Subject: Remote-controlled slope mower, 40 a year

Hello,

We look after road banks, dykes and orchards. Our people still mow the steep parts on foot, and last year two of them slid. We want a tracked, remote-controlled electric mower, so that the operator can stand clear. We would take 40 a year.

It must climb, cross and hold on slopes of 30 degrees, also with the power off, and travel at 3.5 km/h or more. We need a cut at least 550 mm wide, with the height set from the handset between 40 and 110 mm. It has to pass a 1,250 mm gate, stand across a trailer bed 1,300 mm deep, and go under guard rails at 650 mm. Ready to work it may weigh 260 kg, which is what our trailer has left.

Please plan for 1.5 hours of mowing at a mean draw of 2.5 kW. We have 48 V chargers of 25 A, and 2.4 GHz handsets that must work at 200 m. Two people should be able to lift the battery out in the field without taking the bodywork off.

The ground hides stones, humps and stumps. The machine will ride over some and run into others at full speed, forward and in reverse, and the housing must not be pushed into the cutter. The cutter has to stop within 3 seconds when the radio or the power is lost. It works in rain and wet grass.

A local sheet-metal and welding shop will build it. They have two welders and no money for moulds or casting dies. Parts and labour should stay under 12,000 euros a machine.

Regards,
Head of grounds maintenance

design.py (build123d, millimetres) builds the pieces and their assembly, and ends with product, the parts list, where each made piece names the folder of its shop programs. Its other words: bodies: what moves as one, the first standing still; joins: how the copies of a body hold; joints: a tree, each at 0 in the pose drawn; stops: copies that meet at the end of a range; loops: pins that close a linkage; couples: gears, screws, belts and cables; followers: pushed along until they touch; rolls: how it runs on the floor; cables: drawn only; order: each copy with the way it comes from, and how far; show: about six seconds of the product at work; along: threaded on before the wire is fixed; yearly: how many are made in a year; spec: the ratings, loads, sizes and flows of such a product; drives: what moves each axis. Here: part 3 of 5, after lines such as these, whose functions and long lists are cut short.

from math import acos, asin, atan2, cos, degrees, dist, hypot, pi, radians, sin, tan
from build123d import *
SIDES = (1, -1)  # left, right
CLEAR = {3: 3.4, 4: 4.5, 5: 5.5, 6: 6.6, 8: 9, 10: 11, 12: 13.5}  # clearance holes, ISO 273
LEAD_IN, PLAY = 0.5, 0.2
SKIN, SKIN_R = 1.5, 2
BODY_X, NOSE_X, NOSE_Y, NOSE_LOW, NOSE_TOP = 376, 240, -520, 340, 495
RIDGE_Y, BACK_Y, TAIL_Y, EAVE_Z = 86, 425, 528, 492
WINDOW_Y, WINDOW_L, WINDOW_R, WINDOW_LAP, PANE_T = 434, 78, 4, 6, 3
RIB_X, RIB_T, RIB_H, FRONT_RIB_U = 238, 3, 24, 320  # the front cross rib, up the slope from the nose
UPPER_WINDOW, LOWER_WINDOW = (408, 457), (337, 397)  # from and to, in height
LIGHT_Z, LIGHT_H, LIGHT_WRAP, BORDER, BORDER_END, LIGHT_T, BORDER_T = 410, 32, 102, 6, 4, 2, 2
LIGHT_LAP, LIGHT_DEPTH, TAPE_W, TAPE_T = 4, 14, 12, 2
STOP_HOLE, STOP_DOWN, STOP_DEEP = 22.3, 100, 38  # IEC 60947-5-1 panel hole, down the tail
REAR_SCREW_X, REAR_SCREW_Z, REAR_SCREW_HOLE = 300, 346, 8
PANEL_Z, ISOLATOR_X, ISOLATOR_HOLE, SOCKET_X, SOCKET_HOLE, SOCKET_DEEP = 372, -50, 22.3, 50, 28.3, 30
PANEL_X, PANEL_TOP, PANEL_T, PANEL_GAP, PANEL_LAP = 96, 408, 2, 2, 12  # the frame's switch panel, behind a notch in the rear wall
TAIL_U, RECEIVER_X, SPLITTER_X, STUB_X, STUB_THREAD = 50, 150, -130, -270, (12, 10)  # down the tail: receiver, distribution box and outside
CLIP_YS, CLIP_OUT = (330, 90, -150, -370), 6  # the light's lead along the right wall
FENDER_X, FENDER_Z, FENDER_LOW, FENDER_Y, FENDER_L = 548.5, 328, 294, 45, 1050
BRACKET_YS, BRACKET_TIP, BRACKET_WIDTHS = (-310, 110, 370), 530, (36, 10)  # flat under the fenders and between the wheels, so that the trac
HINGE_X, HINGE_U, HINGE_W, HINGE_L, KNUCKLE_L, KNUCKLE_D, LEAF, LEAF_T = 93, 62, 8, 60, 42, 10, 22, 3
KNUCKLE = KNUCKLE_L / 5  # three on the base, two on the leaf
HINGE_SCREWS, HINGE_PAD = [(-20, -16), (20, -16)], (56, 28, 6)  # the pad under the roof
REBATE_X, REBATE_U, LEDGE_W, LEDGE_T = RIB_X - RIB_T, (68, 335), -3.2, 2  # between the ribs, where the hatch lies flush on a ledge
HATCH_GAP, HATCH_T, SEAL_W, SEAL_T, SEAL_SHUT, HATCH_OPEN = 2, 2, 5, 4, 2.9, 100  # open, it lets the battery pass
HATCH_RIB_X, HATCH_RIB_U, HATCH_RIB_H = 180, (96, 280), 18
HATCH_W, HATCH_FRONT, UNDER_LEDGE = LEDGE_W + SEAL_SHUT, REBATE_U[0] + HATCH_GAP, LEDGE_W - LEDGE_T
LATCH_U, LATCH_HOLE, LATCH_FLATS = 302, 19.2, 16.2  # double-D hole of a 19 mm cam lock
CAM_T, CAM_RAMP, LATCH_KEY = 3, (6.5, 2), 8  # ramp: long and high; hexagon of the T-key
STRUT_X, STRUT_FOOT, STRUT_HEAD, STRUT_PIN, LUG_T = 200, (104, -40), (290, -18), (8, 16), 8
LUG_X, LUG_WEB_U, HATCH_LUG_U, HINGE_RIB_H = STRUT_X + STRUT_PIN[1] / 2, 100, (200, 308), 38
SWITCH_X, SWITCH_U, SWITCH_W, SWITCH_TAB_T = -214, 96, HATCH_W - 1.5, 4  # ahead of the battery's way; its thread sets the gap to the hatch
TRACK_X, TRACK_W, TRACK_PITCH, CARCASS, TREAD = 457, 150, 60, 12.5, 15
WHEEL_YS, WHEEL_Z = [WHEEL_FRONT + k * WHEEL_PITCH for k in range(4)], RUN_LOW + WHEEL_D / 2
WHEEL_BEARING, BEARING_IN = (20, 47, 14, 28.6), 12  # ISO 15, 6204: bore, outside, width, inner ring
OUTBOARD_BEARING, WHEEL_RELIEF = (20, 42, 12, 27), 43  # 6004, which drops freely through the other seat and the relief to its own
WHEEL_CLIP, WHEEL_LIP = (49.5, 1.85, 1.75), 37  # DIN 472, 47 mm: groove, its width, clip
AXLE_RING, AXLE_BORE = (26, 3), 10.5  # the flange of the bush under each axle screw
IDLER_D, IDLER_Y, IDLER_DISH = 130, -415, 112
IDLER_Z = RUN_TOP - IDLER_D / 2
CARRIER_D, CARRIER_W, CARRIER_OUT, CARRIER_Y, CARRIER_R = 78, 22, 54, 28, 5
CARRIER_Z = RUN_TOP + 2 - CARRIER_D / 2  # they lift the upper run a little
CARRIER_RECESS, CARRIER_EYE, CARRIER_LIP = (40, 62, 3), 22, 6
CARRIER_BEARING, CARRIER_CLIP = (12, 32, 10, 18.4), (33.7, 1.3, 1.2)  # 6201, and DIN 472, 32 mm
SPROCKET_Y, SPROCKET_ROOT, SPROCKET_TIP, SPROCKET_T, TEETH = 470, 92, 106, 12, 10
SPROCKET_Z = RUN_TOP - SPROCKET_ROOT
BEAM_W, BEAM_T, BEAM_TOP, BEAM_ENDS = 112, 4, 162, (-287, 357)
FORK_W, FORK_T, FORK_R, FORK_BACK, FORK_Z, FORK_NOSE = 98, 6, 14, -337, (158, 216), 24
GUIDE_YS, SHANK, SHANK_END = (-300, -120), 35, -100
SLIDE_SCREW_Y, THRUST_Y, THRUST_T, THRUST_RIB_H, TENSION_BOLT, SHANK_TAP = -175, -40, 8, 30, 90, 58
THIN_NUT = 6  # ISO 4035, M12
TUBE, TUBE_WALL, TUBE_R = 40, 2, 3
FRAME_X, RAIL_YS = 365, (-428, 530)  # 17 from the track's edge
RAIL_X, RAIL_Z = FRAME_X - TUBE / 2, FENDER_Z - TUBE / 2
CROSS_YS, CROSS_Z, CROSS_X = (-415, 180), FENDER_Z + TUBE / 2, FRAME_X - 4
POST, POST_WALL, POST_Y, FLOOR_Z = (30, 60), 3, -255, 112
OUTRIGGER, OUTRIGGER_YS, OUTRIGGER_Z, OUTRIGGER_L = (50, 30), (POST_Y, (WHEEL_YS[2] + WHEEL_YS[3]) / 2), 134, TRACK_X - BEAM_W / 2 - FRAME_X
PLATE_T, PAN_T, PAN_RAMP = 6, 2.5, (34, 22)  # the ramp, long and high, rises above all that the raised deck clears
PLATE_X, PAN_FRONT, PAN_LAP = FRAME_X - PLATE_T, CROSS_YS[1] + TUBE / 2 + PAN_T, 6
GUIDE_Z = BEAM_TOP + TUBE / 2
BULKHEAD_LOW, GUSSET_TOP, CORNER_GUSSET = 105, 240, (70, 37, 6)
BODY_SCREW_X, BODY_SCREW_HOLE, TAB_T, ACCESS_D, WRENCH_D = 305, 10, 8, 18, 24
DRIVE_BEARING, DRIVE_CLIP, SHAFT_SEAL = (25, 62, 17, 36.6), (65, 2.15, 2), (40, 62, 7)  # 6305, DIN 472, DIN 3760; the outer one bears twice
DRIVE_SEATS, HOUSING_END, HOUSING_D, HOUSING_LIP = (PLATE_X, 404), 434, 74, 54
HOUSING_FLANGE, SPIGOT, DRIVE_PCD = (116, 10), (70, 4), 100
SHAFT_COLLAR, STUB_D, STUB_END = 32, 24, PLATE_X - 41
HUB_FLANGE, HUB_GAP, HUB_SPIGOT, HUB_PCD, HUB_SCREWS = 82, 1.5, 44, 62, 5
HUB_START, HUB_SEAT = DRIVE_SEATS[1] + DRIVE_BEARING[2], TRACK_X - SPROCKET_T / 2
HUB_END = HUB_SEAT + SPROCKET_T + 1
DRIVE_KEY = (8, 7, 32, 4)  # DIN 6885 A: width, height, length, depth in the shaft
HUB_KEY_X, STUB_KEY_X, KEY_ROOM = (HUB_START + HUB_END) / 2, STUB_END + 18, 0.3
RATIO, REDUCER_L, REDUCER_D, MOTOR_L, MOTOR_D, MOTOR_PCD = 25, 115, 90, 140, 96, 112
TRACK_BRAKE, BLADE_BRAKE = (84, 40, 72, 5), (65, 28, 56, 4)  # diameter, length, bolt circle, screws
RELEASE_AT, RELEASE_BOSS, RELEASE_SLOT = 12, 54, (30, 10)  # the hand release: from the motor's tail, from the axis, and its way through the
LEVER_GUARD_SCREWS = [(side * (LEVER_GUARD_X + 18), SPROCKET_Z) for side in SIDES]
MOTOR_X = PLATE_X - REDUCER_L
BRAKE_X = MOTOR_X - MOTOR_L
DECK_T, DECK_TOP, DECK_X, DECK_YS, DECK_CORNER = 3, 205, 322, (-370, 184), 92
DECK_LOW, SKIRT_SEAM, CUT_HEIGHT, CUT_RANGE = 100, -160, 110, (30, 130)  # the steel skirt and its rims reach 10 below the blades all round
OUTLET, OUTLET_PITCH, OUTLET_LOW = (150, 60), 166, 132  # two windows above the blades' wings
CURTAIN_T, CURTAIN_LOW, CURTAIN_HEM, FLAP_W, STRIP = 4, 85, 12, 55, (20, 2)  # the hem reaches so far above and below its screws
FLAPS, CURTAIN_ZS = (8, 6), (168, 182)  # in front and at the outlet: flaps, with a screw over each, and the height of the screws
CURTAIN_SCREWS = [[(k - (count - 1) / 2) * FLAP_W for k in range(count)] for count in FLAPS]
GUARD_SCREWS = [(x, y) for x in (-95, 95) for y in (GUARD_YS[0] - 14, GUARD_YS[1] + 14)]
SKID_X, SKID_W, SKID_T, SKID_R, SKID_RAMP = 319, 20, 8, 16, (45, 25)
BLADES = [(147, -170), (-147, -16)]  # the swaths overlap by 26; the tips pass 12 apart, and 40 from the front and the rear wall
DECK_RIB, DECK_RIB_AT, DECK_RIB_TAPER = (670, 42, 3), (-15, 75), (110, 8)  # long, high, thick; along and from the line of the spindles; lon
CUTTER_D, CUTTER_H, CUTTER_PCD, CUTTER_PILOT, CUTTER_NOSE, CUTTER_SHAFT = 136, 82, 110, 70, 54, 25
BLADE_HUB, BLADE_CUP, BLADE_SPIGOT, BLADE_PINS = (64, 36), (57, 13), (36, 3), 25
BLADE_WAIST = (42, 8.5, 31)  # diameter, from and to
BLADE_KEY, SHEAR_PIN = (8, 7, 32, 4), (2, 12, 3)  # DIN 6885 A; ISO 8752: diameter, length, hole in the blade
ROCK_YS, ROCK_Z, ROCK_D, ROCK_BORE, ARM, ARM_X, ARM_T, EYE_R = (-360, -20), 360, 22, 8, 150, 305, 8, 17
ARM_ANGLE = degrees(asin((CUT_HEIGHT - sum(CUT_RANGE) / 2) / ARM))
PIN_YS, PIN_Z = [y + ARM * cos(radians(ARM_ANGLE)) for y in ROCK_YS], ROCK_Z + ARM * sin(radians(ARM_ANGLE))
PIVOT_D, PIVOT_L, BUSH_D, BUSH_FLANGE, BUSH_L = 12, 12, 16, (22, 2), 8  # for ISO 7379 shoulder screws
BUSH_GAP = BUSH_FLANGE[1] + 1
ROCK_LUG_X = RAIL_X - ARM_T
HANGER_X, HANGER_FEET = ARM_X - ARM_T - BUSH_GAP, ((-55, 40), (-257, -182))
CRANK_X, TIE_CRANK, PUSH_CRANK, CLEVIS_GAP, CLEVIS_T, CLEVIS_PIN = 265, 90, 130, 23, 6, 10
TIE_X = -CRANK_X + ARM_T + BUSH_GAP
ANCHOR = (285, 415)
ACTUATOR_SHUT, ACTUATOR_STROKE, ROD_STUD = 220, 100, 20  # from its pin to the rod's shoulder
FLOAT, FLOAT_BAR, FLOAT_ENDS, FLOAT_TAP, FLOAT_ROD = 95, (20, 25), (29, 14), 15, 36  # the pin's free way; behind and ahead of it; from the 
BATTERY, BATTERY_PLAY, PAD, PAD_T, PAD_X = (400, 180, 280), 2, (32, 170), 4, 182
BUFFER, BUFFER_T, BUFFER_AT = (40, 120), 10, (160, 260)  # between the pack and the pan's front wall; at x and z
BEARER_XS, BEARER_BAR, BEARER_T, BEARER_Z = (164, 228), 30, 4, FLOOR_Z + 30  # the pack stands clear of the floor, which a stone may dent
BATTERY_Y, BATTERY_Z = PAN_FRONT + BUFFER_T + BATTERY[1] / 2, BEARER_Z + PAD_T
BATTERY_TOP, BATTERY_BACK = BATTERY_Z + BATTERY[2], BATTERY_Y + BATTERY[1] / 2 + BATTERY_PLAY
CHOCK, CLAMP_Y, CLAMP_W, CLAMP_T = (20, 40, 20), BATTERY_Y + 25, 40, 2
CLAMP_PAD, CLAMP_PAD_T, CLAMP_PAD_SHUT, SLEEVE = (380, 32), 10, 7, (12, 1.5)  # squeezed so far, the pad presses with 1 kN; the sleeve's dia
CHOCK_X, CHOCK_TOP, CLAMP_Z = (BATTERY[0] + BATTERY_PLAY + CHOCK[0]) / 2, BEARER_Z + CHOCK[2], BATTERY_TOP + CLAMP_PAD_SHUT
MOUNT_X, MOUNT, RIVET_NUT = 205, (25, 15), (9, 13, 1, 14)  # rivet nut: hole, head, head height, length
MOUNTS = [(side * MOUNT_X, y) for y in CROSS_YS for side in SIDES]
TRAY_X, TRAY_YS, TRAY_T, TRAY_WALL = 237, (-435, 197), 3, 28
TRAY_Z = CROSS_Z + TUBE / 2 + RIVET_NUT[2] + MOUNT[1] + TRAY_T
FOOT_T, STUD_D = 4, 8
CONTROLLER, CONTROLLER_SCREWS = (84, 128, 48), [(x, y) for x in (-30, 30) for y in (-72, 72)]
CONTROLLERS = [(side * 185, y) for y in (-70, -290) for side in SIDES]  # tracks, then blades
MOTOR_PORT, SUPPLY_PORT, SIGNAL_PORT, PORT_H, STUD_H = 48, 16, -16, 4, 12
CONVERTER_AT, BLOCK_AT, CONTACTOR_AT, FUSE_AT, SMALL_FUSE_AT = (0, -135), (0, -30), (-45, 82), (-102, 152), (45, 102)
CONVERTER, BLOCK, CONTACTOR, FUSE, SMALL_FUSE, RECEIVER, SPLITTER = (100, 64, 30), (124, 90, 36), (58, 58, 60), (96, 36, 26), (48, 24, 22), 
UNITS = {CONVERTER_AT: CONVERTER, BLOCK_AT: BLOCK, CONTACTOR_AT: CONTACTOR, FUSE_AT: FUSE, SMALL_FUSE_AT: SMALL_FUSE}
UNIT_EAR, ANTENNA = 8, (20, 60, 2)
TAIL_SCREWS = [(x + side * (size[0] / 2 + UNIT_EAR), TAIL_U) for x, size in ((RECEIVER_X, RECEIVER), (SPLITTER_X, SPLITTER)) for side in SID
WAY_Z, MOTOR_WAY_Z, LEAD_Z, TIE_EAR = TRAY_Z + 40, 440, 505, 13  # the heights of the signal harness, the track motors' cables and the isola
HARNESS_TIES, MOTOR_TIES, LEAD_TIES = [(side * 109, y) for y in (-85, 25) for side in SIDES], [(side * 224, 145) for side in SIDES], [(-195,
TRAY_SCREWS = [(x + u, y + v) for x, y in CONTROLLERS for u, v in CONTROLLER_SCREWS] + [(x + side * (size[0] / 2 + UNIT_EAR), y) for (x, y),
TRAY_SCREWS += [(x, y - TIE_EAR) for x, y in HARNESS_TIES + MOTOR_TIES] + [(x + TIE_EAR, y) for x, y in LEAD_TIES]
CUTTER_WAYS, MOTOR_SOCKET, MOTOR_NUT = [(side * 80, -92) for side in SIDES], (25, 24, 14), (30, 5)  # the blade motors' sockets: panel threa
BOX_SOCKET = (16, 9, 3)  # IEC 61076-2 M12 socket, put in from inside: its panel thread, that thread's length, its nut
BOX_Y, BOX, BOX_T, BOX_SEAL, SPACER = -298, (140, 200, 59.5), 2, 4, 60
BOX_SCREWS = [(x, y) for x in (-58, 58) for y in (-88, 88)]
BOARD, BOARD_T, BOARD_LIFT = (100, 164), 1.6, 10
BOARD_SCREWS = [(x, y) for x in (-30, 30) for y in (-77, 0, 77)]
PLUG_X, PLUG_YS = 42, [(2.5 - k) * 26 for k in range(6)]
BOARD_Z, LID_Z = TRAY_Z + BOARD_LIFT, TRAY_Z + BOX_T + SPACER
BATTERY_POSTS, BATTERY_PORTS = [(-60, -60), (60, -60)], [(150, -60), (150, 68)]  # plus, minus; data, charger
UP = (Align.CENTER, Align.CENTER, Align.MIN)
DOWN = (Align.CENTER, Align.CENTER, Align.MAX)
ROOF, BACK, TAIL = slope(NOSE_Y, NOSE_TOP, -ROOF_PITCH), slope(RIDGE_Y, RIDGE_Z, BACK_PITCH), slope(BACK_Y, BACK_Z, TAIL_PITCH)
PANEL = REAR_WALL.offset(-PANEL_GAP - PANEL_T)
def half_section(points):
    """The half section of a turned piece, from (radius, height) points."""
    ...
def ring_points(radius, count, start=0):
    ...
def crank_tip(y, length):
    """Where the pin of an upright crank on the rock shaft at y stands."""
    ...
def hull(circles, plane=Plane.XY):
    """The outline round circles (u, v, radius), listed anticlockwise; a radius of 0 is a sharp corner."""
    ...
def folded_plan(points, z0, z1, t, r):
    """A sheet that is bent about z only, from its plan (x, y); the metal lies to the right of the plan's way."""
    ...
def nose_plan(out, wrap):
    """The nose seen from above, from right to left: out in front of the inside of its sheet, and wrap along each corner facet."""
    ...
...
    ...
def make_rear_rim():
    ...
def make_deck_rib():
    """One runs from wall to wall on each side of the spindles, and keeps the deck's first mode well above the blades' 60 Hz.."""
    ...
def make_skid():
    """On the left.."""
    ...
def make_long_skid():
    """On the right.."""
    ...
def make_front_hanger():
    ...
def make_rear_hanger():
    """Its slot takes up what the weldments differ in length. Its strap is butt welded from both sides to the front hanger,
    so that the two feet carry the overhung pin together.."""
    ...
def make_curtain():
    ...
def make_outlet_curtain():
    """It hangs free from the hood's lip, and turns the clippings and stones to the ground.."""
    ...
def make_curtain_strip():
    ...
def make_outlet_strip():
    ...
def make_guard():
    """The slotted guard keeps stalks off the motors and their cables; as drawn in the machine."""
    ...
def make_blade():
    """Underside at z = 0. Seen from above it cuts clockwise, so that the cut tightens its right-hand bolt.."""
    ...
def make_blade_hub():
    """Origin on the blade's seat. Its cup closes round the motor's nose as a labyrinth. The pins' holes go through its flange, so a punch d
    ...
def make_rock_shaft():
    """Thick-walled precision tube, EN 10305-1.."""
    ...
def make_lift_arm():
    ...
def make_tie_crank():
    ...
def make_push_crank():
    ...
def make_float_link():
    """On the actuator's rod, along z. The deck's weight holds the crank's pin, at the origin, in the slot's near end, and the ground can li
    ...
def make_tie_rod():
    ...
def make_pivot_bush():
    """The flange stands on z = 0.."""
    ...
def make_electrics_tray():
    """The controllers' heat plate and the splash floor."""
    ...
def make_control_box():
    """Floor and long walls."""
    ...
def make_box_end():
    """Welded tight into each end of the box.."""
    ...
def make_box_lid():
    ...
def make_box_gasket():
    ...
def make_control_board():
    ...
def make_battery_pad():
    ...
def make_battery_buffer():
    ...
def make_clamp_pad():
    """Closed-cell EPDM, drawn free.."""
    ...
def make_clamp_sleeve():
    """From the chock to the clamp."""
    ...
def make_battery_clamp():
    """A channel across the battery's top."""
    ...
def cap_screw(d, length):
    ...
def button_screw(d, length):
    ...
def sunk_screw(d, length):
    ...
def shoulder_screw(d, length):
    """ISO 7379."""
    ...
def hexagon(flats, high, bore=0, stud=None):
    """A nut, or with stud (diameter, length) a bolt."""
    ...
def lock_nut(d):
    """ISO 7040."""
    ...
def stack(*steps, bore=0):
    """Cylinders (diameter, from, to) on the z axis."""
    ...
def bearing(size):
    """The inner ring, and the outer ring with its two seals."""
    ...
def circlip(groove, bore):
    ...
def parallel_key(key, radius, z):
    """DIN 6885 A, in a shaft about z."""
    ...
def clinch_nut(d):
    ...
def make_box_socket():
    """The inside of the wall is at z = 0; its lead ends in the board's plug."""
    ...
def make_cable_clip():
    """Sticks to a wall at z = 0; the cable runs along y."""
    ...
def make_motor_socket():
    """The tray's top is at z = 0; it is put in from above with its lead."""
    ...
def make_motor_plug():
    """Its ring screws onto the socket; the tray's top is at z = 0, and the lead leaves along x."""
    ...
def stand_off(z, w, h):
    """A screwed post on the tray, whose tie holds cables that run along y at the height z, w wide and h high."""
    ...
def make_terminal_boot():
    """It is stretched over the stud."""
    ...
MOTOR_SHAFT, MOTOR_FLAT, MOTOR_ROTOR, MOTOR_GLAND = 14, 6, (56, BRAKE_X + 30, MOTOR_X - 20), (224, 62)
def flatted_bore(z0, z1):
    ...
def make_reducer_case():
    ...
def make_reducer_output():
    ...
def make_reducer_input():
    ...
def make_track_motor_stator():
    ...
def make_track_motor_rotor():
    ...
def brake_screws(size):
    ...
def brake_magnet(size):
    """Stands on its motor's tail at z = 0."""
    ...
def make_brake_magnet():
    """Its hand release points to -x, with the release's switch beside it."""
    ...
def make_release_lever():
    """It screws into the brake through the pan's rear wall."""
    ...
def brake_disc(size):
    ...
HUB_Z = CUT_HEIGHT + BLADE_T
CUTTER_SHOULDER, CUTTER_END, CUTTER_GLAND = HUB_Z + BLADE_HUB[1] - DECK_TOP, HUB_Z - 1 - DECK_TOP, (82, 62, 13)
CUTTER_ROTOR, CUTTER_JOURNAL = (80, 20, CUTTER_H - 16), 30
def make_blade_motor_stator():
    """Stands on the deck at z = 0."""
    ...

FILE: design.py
def make_blade_motor_rotor():
    with BuildPart() as rotor:
        add(stack(CUTTER_ROTOR, (CUTTER_JOURNAL, CUTTER_SHOULDER, CUTTER_H - 6), (CUTTER_SHAFT, CUTTER_END, CUTTER_SHOULDER), (MOTOR_SHAFT, 0, CUTTER_H + 1)))
        add(flatted_bore(CUTTER_H, CUTTER_H + 20))
        add(parallel_key(BLADE_KEY, CUTTER_SHAFT / 2, CUTTER_SHOULDER - BLADE_HUB[1] / 2), mode=Mode.SUBTRACT)
        add(stack((10, CUTTER_END, CUTTER_END + 28)), mode=Mode.SUBTRACT)
    return rotor.part


ACTUATOR_ROD, ACTUATOR_PORT = 150, (0, 38, 161)


def make_actuator_case():
    """Along z from its rear pin."""
    with BuildPart() as case:
        extrude(hull([(0, 0, 12), (0, 36, 12)], Plane.YZ), 11, both=True)
        with BuildSketch(Plane.XY.offset(46)):
            with Locations((0, 20)):
                RectangleRounded(40, 76, 12)
        extrude(amount=30)
        with BuildSketch(Plane.XY.offset(76)):
            RectangleRounded(34, 34, 8)
        extrude(amount=ACTUATOR_SHUT - 10 - 76)
        with Locations(ACTUATOR_PORT):
            Cylinder(19, 85, align=DOWN)
        add(stack((20.1, ACTUATOR_SHUT - ACTUATOR_ROD, ACTUATOR_SHUT)), mode=Mode.SUBTRACT)
        with Locations(Plane.YZ):
            Hole(CLEVIS_PIN / 2 + 0.05)
    return case.part


def make_actuator_rod():
    """Its shoulder at the origin."""
    return stack((20, -ACTUATOR_ROD, 0), (10, 0, ROD_STUD))


def hatch_point(point, angle):
    """A point (u, w) of the hatch when it is open so far."""
    u, w, a = point[0] - HINGE_U, point[1] - HINGE_W, radians(angle)
    return HINGE_U + u * cos(a) - w * sin(a), HINGE_W + u * sin(a) + w * cos(a)


STRUT_SHUT, STRUT_OUT = (dist(STRUT_FOOT, hatch_point(STRUT_HEAD, angle)) for angle in (0, HATCH_OPEN))
STRUT_ROD, STRUT_TUBE, PISTON = 160, 160, 4


def strut_end(*steps):
    with BuildPart() as end:
        add(stack(*steps))
        with Locations(Plane.YZ):
            Cylinder(8, STRUT_PIN[1] - 2 * PLAY)
            Hole(STRUT_PIN[0] / 2 + 0.05)
    return end.part


def make_strut_tube():
    with BuildPart() as tube:
        add(strut_end((8, 5, 14), (15, 14, STRUT_TUBE)))
        add(stack((10.1, STRUT_SHUT - STRUT_ROD - 3, STRUT_OUT - STRUT_ROD + PISTON), (6.1, 60, STRUT_TUBE)), mode=Mode.SUBTRACT)
    return tube.part


def make_strut_rod():
    return strut_end((6, -STRUT_ROD, -5), (10, -STRUT_ROD, PISTON - STRUT_ROD))


def make_hinge_base():
    """The pin's axis is x; the leaf lies on the roof, toward the nose."""
    with BuildPart() as leaf:
        with Locations((0, -KNUCKLE_D / 2 - LEAD_IN, SKIN - HINGE_W)):
            Box(HINGE_L, LEAF - KNUCKLE_D / 2, LEAF_T, align=(Align.CENTER, Align.MAX, Align.MIN))
        with GridLocations(2 * KNUCKLE, 0, 3, 1):
            Cylinder(KNUCKLE_D / 2, KNUCKLE, rotation=(0, 90, 0))
            with Locations((0, 0, SKIN - HINGE_W)):
                Box(KNUCKLE, 8, HINGE_W - SKIN, align=(Align.CENTER, Align.MAX, Align.MIN))
        Cylinder(2, KNUCKLE_L, rotation=(0, 90, 0))
        with Locations(*[(x, u, SKIN - HINGE_W + LEAF_T) for x, u in HINGE_SCREWS]):
            CounterSinkHole(CLEAR[4] / 2, 4.48, LEAF_T, 90)
    return leaf.part


def make_hinge_leaf():
    z = HATCH_W + HATCH_T - HINGE_W
    with BuildPart() as leaf:
        with Locations((0, HATCH_FRONT - HINGE_U, z)):
            Box(HINGE_L, LEAF - 6, LEAF_T, align=(Align.CENTER, Align.MIN, Align.MIN))
        with GridLocations(2 * KNUCKLE, 0, 2, 1):
            Cylinder(KNUCKLE_D / 2, KNUCKLE - 2 * PLAY, rotation=(0, 90, 0))
            with Locations((0, 0, z)):
                Box(KNUCKLE - 2 * PLAY, LEAF / 2, LEAF_T, align=(Align.CENTER, Align.MIN, Align.MIN))
        with Locations(Plane.YZ):
            Hole(2.05)
    return leaf.part


LATCH_CAM_W = UNDER_LEDGE - 0.05


def make_latch_body():
    """In the heights of the rear slope."""
    top = HATCH_W + HATCH_T
    with BuildPart() as body:
        with BuildSketch(Plane.XY.offset(top)):
            Circle(9.5)
            Rectangle(16, 19, mode=Mode.INTERSECT)
        extrude(amount=LATCH_CAM_W + PLAY - top)
        revolve(half_section([(0, top), (14, top), (14, top + 1.5), (11, top + 4), (0, top + 4)]), Axis.Z)
        add(stack((12.1, -20, 20), (16.1, top + 2, 20)), mode=Mode.SUBTRACT)
    return body.part


def make_latch_spindle():
    top = HATCH_W + HATCH_T
    with BuildPart() as spindle:
        add(stack((12, LATCH_CAM_W, top + 2.1), (16, top + 2.1, top + 4)))
        with Locations((0, 0, LATCH_CAM_W)):
            Box(7, 7, CAM_T - PLAY, align=DOWN)
            Hole(2, 5.5)
        with BuildSketch(Plane.XY.offset(top + 4)):
            RegularPolygon(LATCH_KEY / 2, 6, major_radius=False)
        extrude(amount=-4.5, mode=Mode.SUBTRACT)
    return spindle.part


def make_stop_button():
    """Panel face at z = 0."""
    with BuildPart() as button:
        add(stack((22, -STOP_DEEP, 0), (30, 0, 9), (18, 9, 16), (40, 16, 27)))
        fillet(button.edges().group_by(Axis.Z)[-1], 8)
    return button.part


ISOLATOR_STUDS, ISOLATOR_DEEP = 15, 38

def make_isolator():
    """Behind the panel's inner face at z = 0."""
    with BuildPart() as switch:
        add(stack((56, -ISOLATOR_DEEP, 0), (22, 0, 18)))
        add(stack((12, 4, 18)), mode=Mode.SUBTRACT)
        with Locations(*[(side * ISOLATOR_STUDS, 0, -ISOLATOR_DEEP) for side in SIDES]):
            Cylinder(STUD_D / 2, STUD_H, align=DOWN)
    return switch.part


def make_isolator_key():
    with BuildPart() as key:
        add(stack((12, 4, 22)))
        with BuildSketch(Plane.XY.offset(20)):
            SlotOverall(48, 14)
        extrude(amount=16)
        fillet(key.edges().group_by(Axis.Z)[-1], 3)
    return key.part


def make_led_tape():
    with BuildPart() as tape:
        add(folded_plan(nose_plan(SKIN - LIGHT_DEPTH, LIGHT_WRAP - 16), LIGHT_Z - TAPE_W / 2, LIGHT_Z + TAPE_W / 2, TAPE_T, SKIN + SKIN_R))
    return tape.part


def unit(size, ports=(), studs=(), corner=5):
    """An electric unit on two screwed ears, with sockets and studs on its top."""
    with BuildPart() as part:
        with BuildSketch():
            RectangleRounded(size[0] + 4 * UNIT_EAR, 20, 6)
            with GridLocations(size[0] + 2 * UNIT_EAR, 0, 2, 1):
                Circle(CLEAR[5] / 2, mode=Mode.SUBTRACT)
        extrude(amount=FOOT_T)
        with BuildSketch():
            RectangleRounded(*size[:2], corner)
        extrude(amount=size[2])
        for places, r, high in ((ports, 8, PORT_H), (studs, STUD_D / 2, STUD_H)):
            for at in places:
                with Locations((*at, size[2])):
                    Cylinder(r, high, align=UP)
    return part.part


CONVERTER_PORTS, SMALL_FUSE_PORTS = [(-30, 0), (30, 0)], [(-12, 0), (12, 0)]  # out, in; in, out
RECEIVER_PORTS, SPLITTER_PORTS = [(x, 0) for x in (-20, 0, 20)], [(x, 0) for x in (36, 12, -12, -36)]  # outside antenna, board, patch; stop button, board, hatch switch, light
BLOCK_PORTS, BLOCK_STUDS = [(48, -5), (-48, -5), (22, -28), (-22, -28), (0, 0)], [(-25, 30), (25, 30)]  # controllers, converter; plus, minus
CONTACTOR_STUDS, FUSE_STUDS, CONTACTOR_TAP = [(-14, 0), (14, 0)], [(30, 0), (-30, 0)], (0, 20)  # in, out


def make_controller():
    with BuildPart() as controller:
        with BuildSketch():
            RectangleRounded(CONTROLLER[0], CONTROLLER[1] + 4 * UNIT_EAR, 5)
            with Locations(*CONTROLLER_SCREWS):
                Circle(CLEAR[5] / 2, mode=Mode.SUBTRACT)
        extrude(amount=FOOT_T)
        Box(*CONTROLLER, align=UP)
        with Locations(*[(side * x, 0, CONTROLLER[2]) for side in SIDES for x in (16, 23, 30, 37)]):
            Box(4, CONTROLLER[1], 14, align=DOWN, mode=Mode.SUBTRACT)
        for y, r in ((MOTOR_PORT, 13), (SUPPLY_PORT, 9), (SIGNAL_PORT, 9)):
            with Locations((0, y, CONTROLLER[2])):
                Cylinder(r, PORT_H, align=UP)
    return controller.part


def make_battery():
    with BuildPart() as battery:
        with BuildSketch():
            RectangleRounded(*BATTERY[:2], 8)
        extrude(amount=BATTERY[2])
        for places, r, high in ((BATTERY_PORTS, 9, PORT_H), (BATTERY_POSTS, 12, PORT_H), (BATTERY_POSTS, STUD_D / 2, STUD_H)):
            with Locations(*[(*at, BATTERY[2]) for at in places]):
                Cylinder(r, high, align=UP)
        with BuildSketch(Plane((0, -12, BATTERY[2]), (1, 0, 0), (0, -1, 0))):  # two handles
            with GridLocations(240, 0, 2, 1):
                RectangleRounded(120, 76, 16)
                RectangleRounded(100, 56, 8, mode=Mode.SUBTRACT)
        extrude(amount=7, both=True)
    return battery.part


def make_rubber_mount():
    with BuildPart() as mount:
        add(stack((6, -12, 0), (MOUNT[0], 0, MOUNT[1])))
        with Locations((0, 0, MOUNT[1])):
            Hole(3, 8)
    return mount.part


def make_antenna():
    with BuildPart() as antenna:
        Box(*ANTENNA, align=UP)
    return antenna.part


def make_outside_antenna():
    """Panel face at z = 0."""
    with BuildPart() as antenna:
        add(stack((STUB_THREAD[0], -STUB_THREAD[1], 0), (22, 0, 6), (12, 6, 30)))
        fillet(antenna.edges().group_by(Axis.Z)[-1], 4)
    return antenna.part


# ---------------------------------------------------------------- places

HERE, FLIP = Location(), Rot(180, 0, 0)


def axial(x, y, z, way):
    """A piece's z axis along the machine's x, pointing way; its x axis points up."""
    return Location((x, y, z), (0, 90 * way, 0)) * Rot(0, 0, 90 + 90 * way)


def on_back(x, u, w):
    return BACK.location * Pos(x, u, w)


def on_tail(x, u, w=0):
    return TAIL.location * Pos(x, u, w)


def aimed(at, toward):
    """A piece's z axis from one (y, z) to another."""
    return Rot(degrees(atan2(toward[1] - at[1], toward[0] - at[0])) - 90, 0, 0)


def actuator_length(angle):
    return dist(ANCHOR, (ROCK_YS[1] - PUSH_CRANK * sin(radians(angle)), ROCK_Z + PUSH_CRANK * cos(radians(angle))))


WHEELS = [axial(side * TRACK_X, y, WHEEL_Z, -side) for side in SIDES for y in WHEEL_YS]
IDLERS = [axial(side * TRACK_X, IDLER_Y, IDLER_Z, -side) for side in SIDES]
INBOARD_SEATS, OUTBOARD_SEATS = ([wheel * Pos(0, 0, z) for wheel in WHEELS + IDLERS] for z in (BEARING_IN, -BEARING_IN - OUTBOARD_BEARING[2]))
AXLE_ENDS = [wheel * turn * Pos(0, 0, w / 2) for group, w in ((WHEELS, BEAM_W), (IDLERS, FORK_W)) for wheel in group for turn in (HERE, FLIP)]
CARRIERS = [axial(side * TRACK_X + end * CARRIER_OUT, CARRIER_Y, CARRIER_Z, end) for side in SIDES for end in (side, -side)]
CARRIER_BACK = -CARRIER_LIP - CARRIER_BEARING[2]
DRIVES = [axial(0, SPROCKET_Y, SPROCKET_Z, side) for side in SIDES]
TRACK_BRAKES = [drive * Pos(0, 0, BRAKE_X) * FLIP * Rot(0, 0, -90 * side) for drive, side in zip(DRIVES, SIDES)]  # both hand releases point to the rear
SPINDLES = [Pos(*blade, 0) * Rot(0, 0, 90 + 90 * side) for blade, side in zip(BLADES, SIDES)]
BLADE_TURNS = [spindle * Rot(0, 0, 90) for spindle in SPINDLES]
BLADE_BRAKES = [spindle * Pos(0, 0, DECK_TOP + CUTTER_H) for spindle in SPINDLES]
SPINDLE_LINE = Location((Vector(*BLADES[0], DECK_TOP) + Vector(*BLADES[1], DECK_TOP)) / 2, (0, 0, degrees(atan2(BLADES[0][1] - BLADES[1][1], BLADES[0][0] - BLADES[1][0]))))
PUSH_PIN, TIE_PINS = crank_tip(ROCK_YS[1], PUSH_CRANK), [crank_tip(y, TIE_CRANK) for y in ROCK_YS]
ACTUATOR, STRUT = aimed(ANCHOR, PUSH_PIN), aimed(STRUT_FOOT, STRUT_HEAD)
FLOAT_LINK = Pos(CRANK_X, *PUSH_PIN) * ACTUATOR
CLEVIS_X = (CLEVIS_GAP + CLEVIS_T) / 2
PIVOTS = [  # the bush's flange points to the piece that the screw goes into
    *[axial(side * (ROCK_LUG_X - ARM_T / 2), y, ROCK_Z, -side) for y in ROCK_YS for side in SIDES],
    *[axial(side * (HANGER_X + ARM_T / 2), y, PIN_Z, side) for y in PIN_YS for side in SIDES],
    *[axial(TIE_X - ARM_T / 2, *pin, -1) for pin in TIE_PINS]]
HINGES = [on_back(side * HINGE_X, HINGE_U, HINGE_W) for side in SIDES]
HINGE_HOLES = [(side * HINGE_X + x, HINGE_U + u) for side in SIDES for x, u in HINGE_SCREWS]
STOP, ISOLATOR, SOCKET = on_tail(0, STOP_DOWN), PANEL.location * Pos(ISOLATOR_X, 0), PANEL.location * Pos(SOCKET_X, 0)
LIGHT_LEAD_W = -55  # under the tail
LIGHT_LEAD_Z = on_tail(0, TAIL_U, LIGHT_LEAD_W).position.Z
CROSS_TOP, BOX_WAYS = CROSS_Z + TUBE / 2, [axial(side * BOX[0] / 2, BOX_Y + y, WAY_Z, side) for side in SIDES for y in PLUG_YS]
CURTAIN_HOLES = [wall.location * Pos(x, 0) for wall, screws in zip(APRONS, CURTAIN_SCREWS) for x in screws]
LEVER_GUARD_HOLES = [Location((x, RAIL_YS[1], z), (-90, 0, 0)) for x, z in LEVER_GUARD_SCREWS]
MOTOR_SOCKETS = [Pos(*at, TRAY_Z) * Rot(0, 0, 90 - 90 * side) for at, side in zip(CUTTER_WAYS, SIDES)]
BOOTS = [*[Pos(x, BATTERY_Y + y, BATTERY_TOP + PORT_H) for x, y in BATTERY_POSTS],
         *[Pos(at[0] + x, at[1] + y, TRAY_Z + UNITS[at][2]) for at, studs in ((FUSE_AT, FUSE_STUDS), (CONTACTOR_AT, CONTACTOR_STUDS), (BLOCK_AT, BLOCK_STUDS)) for x, y in studs],
         *[ISOLATOR * Pos(side * ISOLATOR_STUDS, 0, -ISOLATOR_DEEP) * FLIP for side in SIDES]]
ROD_L, SWITCH_L = 305, 40


def sided(side, x, y, z):
    """A plate that is drawn for the left side, and turned round for the right."""
    return Pos(side * x, y, z) * Rot(0, 0, 90 - 90 * side)


if __name__ == "__main__":
    def many(piece, places):
        return [place * piece for place in places]

    wheel_rings, outboard_rings, carrier_rings, drive_rings = map(bearing, (WHEEL_BEARING, OUTBOARD_BEARING, CARRIER_BEARING, DRIVE_BEARING))
    assembly = Compound(children=[
        *many(make_rail(), [Pos(side * RAIL_X, sum(RAIL_YS) / 2, RAIL_Z) for side in SIDES]),  # Rail
        *many(make_cross_tube(), [Pos(0, y, CROSS_Z) for y in CROSS_YS]),  # Cross tube
        Pos(0, RAIL_YS[1] - TUBE / 2, RAIL_Z) * make_rear_tube(),  # Rear tube-1
        *many(make_post(), [Pos(side * (FRAME_X - POST[0] / 2), POST_Y, FLOOR_Z) for side in SIDES]),  # Post
        *many(make_drive_plate(), [Pos(side * (FRAME_X - PLATE_T / 2), SPROCKET_Y, SPROCKET_Z) for side in SIDES]),  # Drive plate
        HERE * make_belly_pan(),  # Belly pan-1
        HERE * make_cross_member(),  # Cross member-1
        Pos(0, PAN_FRONT, BEARER_Z) * make_battery_bearer(),  # Battery bearer-1
        HERE * make_battery_stop(),  # Battery stop-1
        *many(make_outrigger(), [Pos(side * (FRAME_X + OUTRIGGER_L / 2), y, OUTRIGGER_Z) for side in SIDES for y in OUTRIGGER_YS]),  # Outrigger
        *many(make_track_beam(), [Pos(side * TRACK_X, 0, 0) for side in SIDES]),  # Track beam
        *many(make_beam_bulkhead(), [Pos(side * TRACK_X, OUTRIGGER_YS[1], 0) for side in SIDES]),  # Beam bulkhead
        *many(make_guide_tube(), [Pos(side * TRACK_X, sum(GUIDE_YS) / 2, GUIDE_Z) * Rot(0, 90 - 90 * side, 0) for side in SIDES]),  # Guide tube
        *many(make_thrust_lug(), [Pos(side * TRACK_X, THRUST_Y, GUIDE_Z) for side in SIDES]),  # Thrust lug
        *many(make_thrust_rib(), [Pos(side * TRACK_X + end * (TUBE - PLATE_T) / 2, THRUST_Y + THRUST_T / 2, BEAM_TOP) for side in SIDES for end in SIDES]),  # Thrust rib
        *many(make_post_gusset(), [sided(side, 0, POST_Y, 0) for side in SIDES]),  # Post gusset
        *many(make_corner_gusset(), [sided(side, FRAME_X - TUBE, CROSS_YS[0] + TUBE / 2 - TUBE_R - CORNER_GUSSET[2] / 2, FENDER_Z) for side in SIDES]),  # Corner gusset
        *many(make_fender_bracket(), [sided(side, 0, y, 0) for side in SIDES for y in BRACKET_YS]),  # Fender bracket
        *many(make_carrier_post(), [Pos(side * TRACK_X, CARRIER_Y, CARRIER_Z) for side in SIDES]),  # Carrier post
        *many(make_carrier_axle(), [axial(side * TRACK_X, CARRIER_Y, CARRIER_Z, side) for side in SIDES]),  # Carrier axle
        *many(make_rock_lug(), [Pos(side * ROCK_LUG_X, y, ROCK_Z) for y in ROCK_YS for side in SIDES]),  # Rock shaft lug
        *many(make_anchor_plate(), [Pos(CRANK_X + side * CLEVIS_X, *ANCHOR) for side in SIDES]),  # Anchor plate
        *many(make_body_lug(), [Pos(side * REAR_SCREW_X, TAIL_Y, REAR_SCREW_Z) for side in SIDES]),  # Body lug
        *many(make_battery_chock(), [Pos(side * CHOCK_X, CLAMP_Y, BEARER_Z) for side in SIDES]),  # Battery chock
        *many(make_deck_stop(), [sided(side, 0, POST_Y, 0) for side in SIDES]),  # Deck stop
        PANEL.location * make_switch_panel(),  # Switch panel-1

        *many(make_track(), [Pos(side * TRACK_X, 0, 0) for side in SIDES]),  # Track
        *many(make_road_wheel(), WHEELS),  # Road wheel
        *many(make_wheel_axle(), WHEELS),  # Wheel axle
        *many(make_idler(), IDLERS),  # Idler
        *many(make_idler_axle(), IDLERS),  # Idler axle
        *many(wheel_rings[0], INBOARD_SEATS),  # Wheel bearing inner ring
        *many(wheel_rings[1], INBOARD_SEATS),  # Wheel bearing outer ring
        *many(outboard_rings[0], OUTBOARD_SEATS),  # Outboard bearing inner ring
        *many(outboard_rings[1], OUTBOARD_SEATS),  # Outboard bearing outer ring
        *many(circlip(WHEEL_CLIP, WHEEL_BEARING[1]), [wheel * Pos(0, 0, BEARING_IN + WHEEL_BEARING[2] + PLAY + 0.05) for wheel in WHEELS + IDLERS]),  # Wheel circlip
        *many(make_axle_bush(), AXLE_ENDS),  # Axle bush
        *many(button_screw(10, 25), [end * Pos(0, 0, AXLE_RING[1]) for end in AXLE_ENDS]),  # Axle screw, thread lock
        *many(make_idler_fork(), [Pos(side * TRACK_X, IDLER_Y, IDLER_Z) for side in SIDES]),  # Idler fork
        *many(make_fork_shank(), [Pos(side * TRACK_X, SHANK_END, GUIDE_Z) for side in SIDES]),  # Fork shank
        *many(cap_screw(8, 16), [axial(side * (TRACK_X + SHANK / 2), SLIDE_SCREW_Y, GUIDE_Z, side) for side in SIDES]),  # Slide screw, thread lock
        *many(hexagon(18, 7.5, stud=(12, TENSION_BOLT)), [Location((side * TRACK_X, THRUST_Y + THRUST_T / 2 + 0.1, GUIDE_Z), (-90, 0, 0)) for side in SIDES]),  # Tension bolt
        *many(hexagon(18, THIN_NUT, 12), [Location((side * TRACK_X, THRUST_Y - THRUST_T / 2 - THIN_NUT * k, GUIDE_Z), (90, 0, 0)) for side in SIDES for k in (0, 1)]),  # Jam nut
        *many(hexagon(18, THIN_NUT, 12), [Location((side * TRACK_X, SHANK_END, GUIDE_Z), (-90, 0, 0)) for side in SIDES]),  # Tension lock nut
        *many(make_carrier_roller(), CARRIERS),  # Carrier roller
        *many(carrier_rings[0], [roller * Pos(0, 0, CARRIER_BACK) for roller in CARRIERS]),  # Carrier bearing inner ring
        *many(carrier_rings[1], [roller * Pos(0, 0, CARRIER_BACK) for roller in CARRIERS]),  # Carrier bearing outer ring
        *many(circlip(CARRIER_CLIP, CARRIER_BEARING[1]), [roller * Pos(0, 0, CARRIER_BACK - PLAY - CARRIER_CLIP[1] + 0.05) for roller in CARRIERS]),  # Carrier circlip
        *many(stack((18, 0, 1.6), bore=6.4), [roller * Pos(0, 0, -CARRIER_LIP) for roller in CARRIERS]),  # Carrier washer
        *many(button_screw(6, 12), [roller * Pos(0, 0, 1.6 - CARRIER_LIP) for roller in CARRIERS]),  # Carrier screw, thread lock

        *many(make_bearing_housing(), DRIVES),  # Bearing housing
        *many(make_drive_shaft(), DRIVES),  # Drive shaft
        *many(make_bearing_spacer(), DRIVES),  # Bearing spacer
        *many(drive_rings[0], [drive * Pos(0, 0, x) for drive in DRIVES for x in DRIVE_SEATS]),  # Drive bearing inner ring
        *many(drive_rings[1], [drive * Pos(0, 0, x) for drive in DRIVES for x in DRIVE_SEATS]),  # Drive bearing outer ring
        *many(circlip(DRIVE_CLIP, DRIVE_BEARING[1]), [drive * Pos(0, 0, HUB_START + PLAY + 0.05) for drive in DRIVES]),  # Drive circlip
        *many(stack((SHAFT_SEAL[1] + PLAY, HOUSING_END - 1 - SHAFT_SEAL[2], HOUSING_END - 1), bore=SHAFT_SEAL[0]), DRIVES),  # Shaft seal
        *many(parallel_key(DRIVE_KEY, DRIVE_BEARING[0] / 2, HUB_KEY_X), DRIVES),  # Hub key
        *many(parallel_key(DRIVE_KEY, STUB_D / 2, STUB_KEY_X), DRIVES),  # Reducer key
        *many(make_sprocket_hub(), DRIVES),  # Sprocket hub
        *many(make_sprocket(), [drive * Pos(0, 0, HUB_SEAT) for drive in DRIVES]),  # Sprocket
        *many(button_screw(8, 25), [drive * Pos(*at, HUB_SEAT + SPROCKET_T) for drive in DRIVES for at in ring_points(HUB_PCD / 2, HUB_SCREWS)]),  # Sprocket screw, thread lock
        *many(stack((34, HUB_END, HUB_END + 3), bore=11), DRIVES),  # Hub washer
        *many(hexagon(16, 6.4, stud=(10, 20)), [drive * Pos(0, 0, HUB_END + 3) for drive in DRIVES]),  # Hub bolt, thread lock
        *many(cap_screw(8, 30), [drive * Pos(*at, FRAME_X + HOUSING_FLANGE[1]) for drive in DRIVES for at in ring_points(DRIVE_PCD / 2, 4, 45)]),  # Drive screw, thread lock
        *many(make_reducer_case(), DRIVES),  # Reducer case
        *many(make_reducer_output(), DRIVES),  # Reducer output
        *many(make_reducer_input(), DRIVES),  # Reducer input
        *many(make_track_motor_stator(), DRIVES),  # Track motor stator
        *many(make_track_motor_rotor(), DRIVES),  # Track motor rotor
        *many(cap_screw(6, 20), [drive * Pos(*at, MOTOR_X - 10) * FLIP for drive in DRIVES for at in ring_points(MOTOR_PCD / 2, 4, 45)]),  # Motor screw, thread lock
        *many(make_brake_magnet(), TRACK_BRAKES),  # Brake magnet
        *many(brake_disc(TRACK_BRAKE), [drive * Pos(0, 0, BRAKE_X) * FLIP for drive in DRIVES]),  # Brake disc
        *many(cap_screw(5, 50), [brake * Pos(*at, TRACK_BRAKE[1]) for brake in TRACK_BRAKES for at in brake_screws(TRACK_BRAKE)]),  # Brake screw, thread lock
        *many(make_release_lever(), [brake * Location((-RELEASE_BOSS, 0, RELEASE_AT), (0, -90, 0)) for brake in TRACK_BRAKES]),  # Release lever
        HERE * make_lever_guard(),  # Lever guard-1
        *many(clinch_nut(6), [hole * FLIP for hole in LEVER_GUARD_HOLES]),  # Lever guard nut
        *many(button_screw(6, 12), [hole * Pos(0, 0, 2 * PAN_T) for hole in LEVER_GUARD_HOLES]),  # Lever guard screw, thread lock

        HERE * make_deck(),  # Deck-1
        HERE * make_front_skirt(),  # Front skirt-1
        HERE * make_rear_skirt(),  # Rear skirt-1
        OUTLET_WALL.location * Pos(0, OUTLET_LOW - CURTAIN_ZS[1]) * make_outlet_bar(),  # Outlet bar-1
        *many(make_deck_rib(), [SPINDLE_LINE * Rot(0, 0, turn) * Pos(*DECK_RIB_AT) for turn in (0, 180)]),  # Deck rib
        HERE * make_front_rim(),  # Front rim-1
        HERE * make_rear_rim(),  # Rear rim-1
        Pos(SKID_X, 0) * make_skid(),  # Skid-1
        Pos(-SKID_X, 0) * make_long_skid(),  # Long skid-1
        *many(make_front_hanger(), [Pos(side * HANGER_X, PIN_YS[0], PIN_Z) for side in SIDES]),  # Front hanger
        *many(make_rear_hanger(), [Pos(side * HANGER_X, PIN_YS[1], PIN_Z) for side in SIDES]),  # Rear hanger
        APRONS[0].location * make_curtain(),  # Curtain-1
        APRONS[0].offset(CURTAIN_T).location * make_curtain_strip(),  # Curtain strip-1
        APRONS[1].location * make_outlet_curtain(),  # Outlet curtain-1
        APRONS[1].offset(CURTAIN_T).location * make_outlet_strip(),  # Outlet strip-1
        *many(clinch_nut(6), [hole * Pos(0, 0, -DECK_T) * FLIP for hole in CURTAIN_HOLES]),  # Curtain nut
        *many(button_screw(6, 16), [hole * Pos(0, 0, CURTAIN_T + STRIP[1]) for hole in CURTAIN_HOLES]),  # Curtain screw, thread lock
        HERE * make_guard(),  # Slotted guard-1
        *many(clinch_nut(5), [Pos(*at, DECK_TOP - DECK_T) * FLIP for at in GUARD_SCREWS]),  # Guard nut
        *many(button_screw(5, 8), [Pos(*at, DECK_TOP + SKIN) for at in GUARD_SCREWS]),  # Guard screw, thread lock
        *many(make_blade_motor_stator(), [spindle * Pos(0, 0, DECK_TOP) for spindle in SPINDLES]),  # Blade motor stator
        *many(make_blade_motor_rotor(), [turn * Pos(0, 0, DECK_TOP) for turn in BLADE_TURNS]),  # Blade motor rotor
        *many(button_screw(8, 16), [spindle * Pos(*at, DECK_TOP - DECK_T) * FLIP for spindle in SPINDLES for at in ring_points(CUTTER_PCD / 2, 4, 45)]),  # Blade motor screw, thread lock
        *many(brake_magnet(BLADE_BRAKE), BLADE_BRAKES),  # Blade brake magnet
        *many(brake_disc(BLADE_BRAKE), [turn * Pos(0, 0, DECK_TOP + CUTTER_H) for turn in BLADE_TURNS]),  # Blade brake disc
        *many(cap_screw(4, 35), [brake * Pos(*at, BLADE_BRAKE[1]) for brake in BLADE_BRAKES for at in brake_screws(BLADE_BRAKE)]),  # Blade brake screw, thread lock
        *many(parallel_key(BLADE_KEY, CUTTER_SHAFT / 2, HUB_Z + BLADE_HUB[1] / 2), BLADE_TURNS),  # Blade key
        *many(make_blade_hub(), [turn * Pos(0, 0, HUB_Z) for turn in BLADE_TURNS]),  # Blade hub
        *many(stack((SHEAR_PIN[0], 0, SHEAR_PIN[1]), bore=1.2), [turn * Pos(0, side * BLADE_PINS, HUB_Z + BLADE_WAIST[1] - SHEAR_PIN[1]) for turn in BLADE_TURNS for side in SIDES]),  # Shear pin
        *many(make_blade(), [spindle * Pos(0, 0, CUT_HEIGHT) for spindle in SPINDLES]),  # Blade
        *many(stack((56, CUT_HEIGHT - 3, CUT_HEIGHT), bore=10.5), SPINDLES),  # Blade washer
        *many(hexagon(16, 6.4, stud=(10, 30)), [spindle * Pos(0, 0, CUT_HEIGHT - 3) * FLIP for spindle in SPINDLES]),  # Blade bolt, thread lock

        *many(make_rock_shaft(), [axial(0, y, ROCK_Z, 1) for y in ROCK_YS]),  # Rock shaft
        *many(make_lift_arm(), [Location((side * ARM_X, y, ROCK_Z), (ARM_ANGLE, 0, 0)) for y in ROCK_YS for side in SIDES]),  # Lift arm
        *many(make_tie_crank(), [Location((-CRANK_X, y, ROCK_Z), (ARM_ANGLE + 90, 0, 0)) for y in ROCK_YS]),  # Tie crank
        *many(make_push_crank(), [Location((CRANK_X + side * CLEVIS_X, ROCK_YS[1], ROCK_Z), (ARM_ANGLE + 90, 0, 0)) for side in SIDES]),  # Push crank
        Pos(TIE_X, (TIE_PINS[0][0] + TIE_PINS[1][0]) / 2, TIE_PINS[0][1]) * make_tie_rod(),  # Tie rod-1
        *many(make_pivot_bush(), PIVOTS),  # Pivot bush
        *many(shoulder_screw(PIVOT_D, PIVOT_L), [pivot * Pos(0, 0, BUSH_GAP - PIVOT_L) * FLIP for pivot in PIVOTS]),  # Pivot screw, thread lock
        *many(hexagon(16, 5, 10), [pivot * Pos(0, 0, BUSH_GAP + ARM_T) for pivot in PIVOTS[4:]]),  # Pivot nut
        Pos(CRANK_X, *ANCHOR) * ACTUATOR * make_actuator_case(),  # Actuator case-1
        FLOAT_LINK * Pos(0, 0, -FLOAT_ROD) * make_actuator_rod(),  # Actuator rod-1
        FLOAT_LINK * make_float_link(),  # Float link-1
        FLOAT_LINK * Pos(0, 0, -FLOAT_ENDS[0]) * FLIP * hexagon(16, 5, 10),  # Float link nut-1
        *many(shoulder_screw(CLEVIS_PIN, 35), [axial(CRANK_X - CLEVIS_X - CLEVIS_T / 2, *pin, -1) for pin in (ANCHOR, PUSH_PIN)]),  # Clevis pin
        *many(lock_nut(8), [axial(CRANK_X - CLEVIS_X - CLEVIS_T / 2 + 35, *pin, 1) for pin in (ANCHOR, PUSH_PIN)]),  # Clevis nut

        *many(make_battery_pad(), [Pos(side * PAD_X, BATTERY_Y, BEARER_Z) for side in SIDES]),  # Battery pad

        *many(make_battery_buffer(), [Location((side * BUFFER_AT[0], PAN_FRONT, BUFFER_AT[1]), (-90, 0, 0)) for side in SIDES]),  # Battery buffer
        Pos(0, BATTERY_Y, BATTERY_Z) * make_battery(),  # Battery-1
        *many(stack((8, -ROD_L, 0)), [Pos(side * CHOCK_X, CLAMP_Y, BEARER_Z + ROD_L) for side in SIDES]),  # Clamp rod, thread lock
        *many(make_clamp_sleeve(), [Pos(side * CHOCK_X, CLAMP_Y, CHOCK_TOP) for side in SIDES]),  # Clamp sleeve
        Pos(0, CLAMP_Y, CLAMP_Z) * make_battery_clamp(),  # Battery clamp-1
        Pos(0, CLAMP_Y, CLAMP_Z - CLAMP_PAD_T) * make_clamp_pad(),  # Clamp pad-1
        *many(lock_nut(8), [Pos(side * CHOCK_X, CLAMP_Y, CLAMP_Z + CLAMP_T) for side in SIDES]),  # Clamp nut
        *many(stack((RIVET_NUT[0], -RIVET_NUT[3], 0), (RIVET_NUT[1], 0, RIVET_NUT[2]), bore=6), [Pos(*at, CROSS_TOP) for at in MOUNTS]),  # Rivet nut
        *many(make_rubber_mount(), [Pos(*at, CROSS_TOP + RIVET_NUT[2]) for at in MOUNTS]),  # Rubber mount
        Pos(0, 0, TRAY_Z) * make_electrics_tray(),  # Electrics tray-1
        *many(button_screw(6, 10), [Pos(*at, TRAY_Z) for at in MOUNTS]),  # Tray screw, thread lock
        *many(clinch_nut(5), [Pos(*at, TRAY_Z - TRAY_T) * FLIP for at in TRAY_SCREWS]),  # Tray nut
        *many(cap_screw(5, 10), [Pos(*at, TRAY_Z + FOOT_T) for at in TRAY_SCREWS]),  # Unit screw, thread lock
        *many(make_motor_socket(), MOTOR_SOCKETS),  # Motor socket
        *many(hexagon(*MOTOR_NUT, MOTOR_SOCKET[0]), [way * Pos(0, 0, -TRAY_T) * FLIP for way in MOTOR_SOCKETS]),  # Motor socket nut
        *many(make_motor_plug(), MOTOR_SOCKETS),  # Motor plug
        *many(stand_off(WAY_Z, 22, 5), [Pos(*at, TRAY_Z) for at in HARNESS_TIES]),  # Harness stand-off
        *many(stand_off(MOTOR_WAY_Z, 12, 12), [Pos(*at, TRAY_Z) for at in MOTOR_TIES]),  # Motor cable stand-off
        *many(stand_off(LEAD_Z, 12, 12), [Pos(*at, TRAY_Z) * Rot(0, 0, 90) for at in LEAD_TIES]),  # Lead stand-off
        *many(make_terminal_boot(), BOOTS),  # Terminal boot
        *many(make_controller(), [Pos(*at, TRAY_Z) for at in CONTROLLERS[:2]]),  # Track motor controller
        *many(make_controller(), [Pos(*at, TRAY_Z) for at in CONTROLLERS[2:]]),  # Blade motor controller
        Pos(*CONVERTER_AT, TRAY_Z) * unit(CONVERTER, CONVERTER_PORTS),  # Converter-1
        Pos(*BLOCK_AT, TRAY_Z) * unit(BLOCK, BLOCK_PORTS, BLOCK_STUDS),  # Fuse block-1
        Pos(*CONTACTOR_AT, TRAY_Z) * unit(CONTACTOR, [CONTACTOR_TAP], CONTACTOR_STUDS, corner=24),  # Contactor-1
        Pos(*FUSE_AT, TRAY_Z) * unit(FUSE, studs=FUSE_STUDS),  # Main fuse-1
        Pos(*SMALL_FUSE_AT, TRAY_Z) * unit(SMALL_FUSE, SMALL_FUSE_PORTS),  # Converter fuse-1
        Pos(0, BOX_Y, TRAY_Z) * make_control_box(),  # Control box-1
        *many(make_box_end(), [Pos(0, BOX_Y + way * (BOX[1] + BOX_T) / 2, TRAY_Z) for way in SIDES]),  # Box end
        *many(stack((4.2, 0, BOARD_LIFT), bore=3), [Pos(x, BOX_Y + y, TRAY_Z) for x, y in BOARD_SCREWS]),  # Board standoff
        Pos(0, BOX_Y, BOARD_Z) * make_control_board(),  # Control board-1
        *many(cap_screw(3, 6), [Pos(x, BOX_Y + y, BOARD_Z + BOARD_T) for x, y in BOARD_SCREWS]),  # Board screw, thread lock
        *many(make_box_socket(), BOX_WAYS),  # Box socket
        *many(hexagon(19, BOX_SOCKET[2], BOX_SOCKET[0]), [way * Pos(0, 0, BOX_T) for way in BOX_WAYS]),  # Box socket nut
        *many(clinch_nut(4), [Pos(x, BOX_Y + y, TRAY_Z - TRAY_T) * FLIP for x, y in BOX_SCREWS]),  # Box nut
        *many(hexagon(7, SPACER, 4, (4, 8)), [Pos(x, BOX_Y + y, TRAY_Z + BOX_T) for x, y in BOX_SCREWS]),  # Box spacer
        Pos(0, BOX_Y, LID_Z) * make_box_gasket(),  # Box gasket-1
        Pos(0, BOX_Y, LID_Z) * make_box_lid(),  # Box lid-1
        *many(button_screw(4, 8), [Pos(x, BOX_Y + y, LID_Z + BOX_T) for x, y in BOX_SCREWS]),  # Lid screw, thread lock

        HERE * make_roof(),  # Roof-1
        *many(make_roof_rib(), [Pos(side * (RIB_X - RIB_T / 2), 0, 0) for side in SIDES]),  # Roof rib
        on_back(0, REBATE_U[0] - RIB_T / 2, 0) * make_hinge_rib(),  # Hinge rib-1
        *many(make_cross_rib(), [on_back(0, REBATE_U[1] + RIB_T, 0), ROOF.location * Pos(0, FRONT_RIB_U)]),  # Cross rib
        HERE * make_nose(),  # Nose-1
        HERE * make_left_side(),  # Left side-1
        HERE * make_right_side(),  # Right side-1
        HERE * make_left_fender(),  # Left fender-1
        HERE * make_right_fender(),  # Right fender-1
        *many(make_body_tab(), [sided(side, BODY_SCREW_X, CROSS_YS[0], CROSS_TOP) for side in SIDES]),  # Body tab
        *many(cap_screw(8, 10), [Pos(side * BODY_SCREW_X, CROSS_YS[0], CROSS_TOP - TUBE_WALL) * FLIP for side in SIDES]),  # Body screw, thread lock
        *many(button_screw(6, 12), [Location((side * REAR_SCREW_X, TAIL_Y + SKIN + 1.6, REAR_SCREW_Z), (-90, 0, 0)) for side in SIDES]),  # Rear body screw, thread lock
        *many(stack((18, 0, 1.6), bore=6.4), [Location((side * REAR_SCREW_X, TAIL_Y + SKIN, REAR_SCREW_Z), (-90, 0, 0)) for side in SIDES]),  # Rear body washer
        HERE * make_light_channel(),  # Light channel-1
        HERE * make_led_tape(),  # LED tape-1
        HERE * make_light_border(),  # Light border-1
        HERE * make_light_diffuser(),  # Light diffuser-1
        axial(BODY_X, WINDOW_Y, sum(UPPER_WINDOW) / 2, -1) * make_radio_window(),  # Radio window-1
        axial(BODY_X - PANE_T, WINDOW_Y, sum(UPPER_WINDOW) / 2, -1) * make_antenna(),  # Antenna-1
        on_tail(STUB_X, TAIL_U, SKIN) * make_outside_antenna(),  # Outside antenna-1
        on_tail(STUB_X, TAIL_U) * FLIP * hexagon(18, THIN_NUT, STUB_THREAD[0]),  # Antenna nut-1
        on_tail(RECEIVER_X, TAIL_U) * FLIP * unit(RECEIVER, RECEIVER_PORTS),  # Receiver-1
        on_tail(SPLITTER_X, TAIL_U) * FLIP * unit(SPLITTER, SPLITTER_PORTS),  # Distribution box-1
        *many(button_screw(5, 16), [on_tail(*at, SKIN) for at in TAIL_SCREWS]),  # Tail screw
        *many(lock_nut(5), [on_tail(*at, -FOOT_T) * FLIP for at in TAIL_SCREWS]),  # Tail nut
        *many(make_cable_clip(), [axial(-BODY_X, y, LIGHT_LEAD_Z, 1) for y in CLIP_YS]),  # Cable clip
        *many(make_side_reflector(), [axial(side * BODY_X, WINDOW_Y, sum(LOWER_WINDOW) / 2, -side) for side in SIDES]),  # Side reflector
        STOP * Pos(0, 0, SKIN) * make_stop_button(),  # Stop button-1
        ISOLATOR * make_isolator(),  # Isolator-1
        ISOLATOR * make_isolator_key(),  # Isolator key-1
        *many(hexagon(27, 5, 22), [STOP * FLIP, ISOLATOR * Pos(0, 0, PANEL_T)]),  # Panel nut
        SOCKET * Pos(0, 0, PANEL_T) * stack((28, -SOCKET_DEEP, 0), (38, 0, 3), (32, 3, 14)),  # Charge socket-1
        SOCKET * FLIP * hexagon(34, 5, 28),  # Socket nut-1
        on_back(0, 0, LEDGE_W) * make_hatch_seal(),  # Hatch seal-1
        on_back(0, 0, HATCH_W) * make_hatch(),  # Hatch-1
        *many(make_hatch_rib(), [on_back(0, sum(HATCH_RIB_U) / 2, HATCH_W) * Rot(0, 0, turn) for turn in (0, 180)]),  # Hatch rib
        *many(make_hinge_base(), HINGES),  # Hinge base
        *many(make_hinge_leaf(), HINGES),  # Hinge leaf
        *many(make_hinge_pad(), [on_back(side * HINGE_X, HINGE_U, 0) for side in SIDES]),  # Hinge pad
        *many(sunk_screw(4, 10), [on_back(*at, SKIN + LEAF_T) for at in HINGE_HOLES]),  # Hinge screw, thread lock
        on_back(LUG_X, *STRUT_FOOT) * make_roof_lug(),  # Roof lug-1
        on_back(LUG_X + LUG_T, LUG_WEB_U, UNDER_LEDGE) * make_lug_web(),  # Lug web-1
        on_back(LUG_X, *STRUT_HEAD) * make_hatch_lug(),  # Hatch lug-1
        on_back(STRUT_X, *STRUT_FOOT) * STRUT * make_strut_tube(),  # Gas strut tube-1
        on_back(STRUT_X, *STRUT_HEAD) * STRUT * make_strut_rod(),  # Gas strut rod-1
        *many(shoulder_screw(*STRUT_PIN), [on_back(STRUT_X - STRUT_PIN[1] / 2, *pin) * Rot(0, -90, 0) for pin in (STRUT_FOOT, STRUT_HEAD)]),  # Strut pin, thread lock
        on_back(0, LATCH_U, 0) * make_latch_body(),  # Latch body-1
        on_back(0, LATCH_U, 0) * make_latch_spindle(),  # Latch spindle-1
        on_back(0, LATCH_U, HATCH_W) * FLIP * hexagon(22, 4, 19),  # Latch nut-1
        on_back(0, LATCH_U, LATCH_CAM_W) * make_latch_cam(),  # Latch cam-1
        on_back(0, LATCH_U, LATCH_CAM_W - CAM_T) * FLIP * stack((12, 0, 1), bore=4.3),  # Latch washer-1
        on_back(0, LATCH_U, LATCH_CAM_W - CAM_T - 1) * FLIP * button_screw(4, 8),  # Latch screw, thread lock-1
        on_back(0, 0, LEDGE_W) * make_hatch_ledge(),  # Hatch ledge-1
        on_back(SWITCH_X, SWITCH_U, UNDER_LEDGE) * make_switch_tab(),  # Switch tab-1
        on_back(SWITCH_X, SWITCH_U, SWITCH_W) * stack((12, -SWITCH_L, 0)),  # Hatch switch-1
        on_back(SWITCH_X, SWITCH_U, UNDER_LEDGE - SWITCH_TAB_T) * FLIP * hexagon(18, THIN_NUT, 12),  # Switch nut-1
    ])


# ---------------------------------------------------------------- product

X, Y, Z, NX, NY, NZ = [1, 0, 0], [0, 1, 0], [0, 0, 1], [-1, 0, 0], [0, -1, 0], [0, 0, -1]
OUT, IN, SIDE_NAMES = {0: X, 1: NX}, {0: NX, 1: X}, ("left", "right")
BACK_UP, BACK_DOWN, BACK_FORWARD = list(BACK.z_dir), list(-BACK.z_dir), list(-BACK.y_dir)
TAIL_UP, TAIL_DOWN = list(TAIL.z_dir), list(-TAIL.z_dir)
ORANGE, BLACK, ZINC, ALU = "#e8500e paint", "#1c1d20 paint", "zinc steel", "aluminium"
STEEL, SHEET, AL5052 = "mild steel S235", "steel DC01", "aluminium 5052-H32"


def c(name, *numbers):
    return [f"{name}-{k}" for k in numbers]
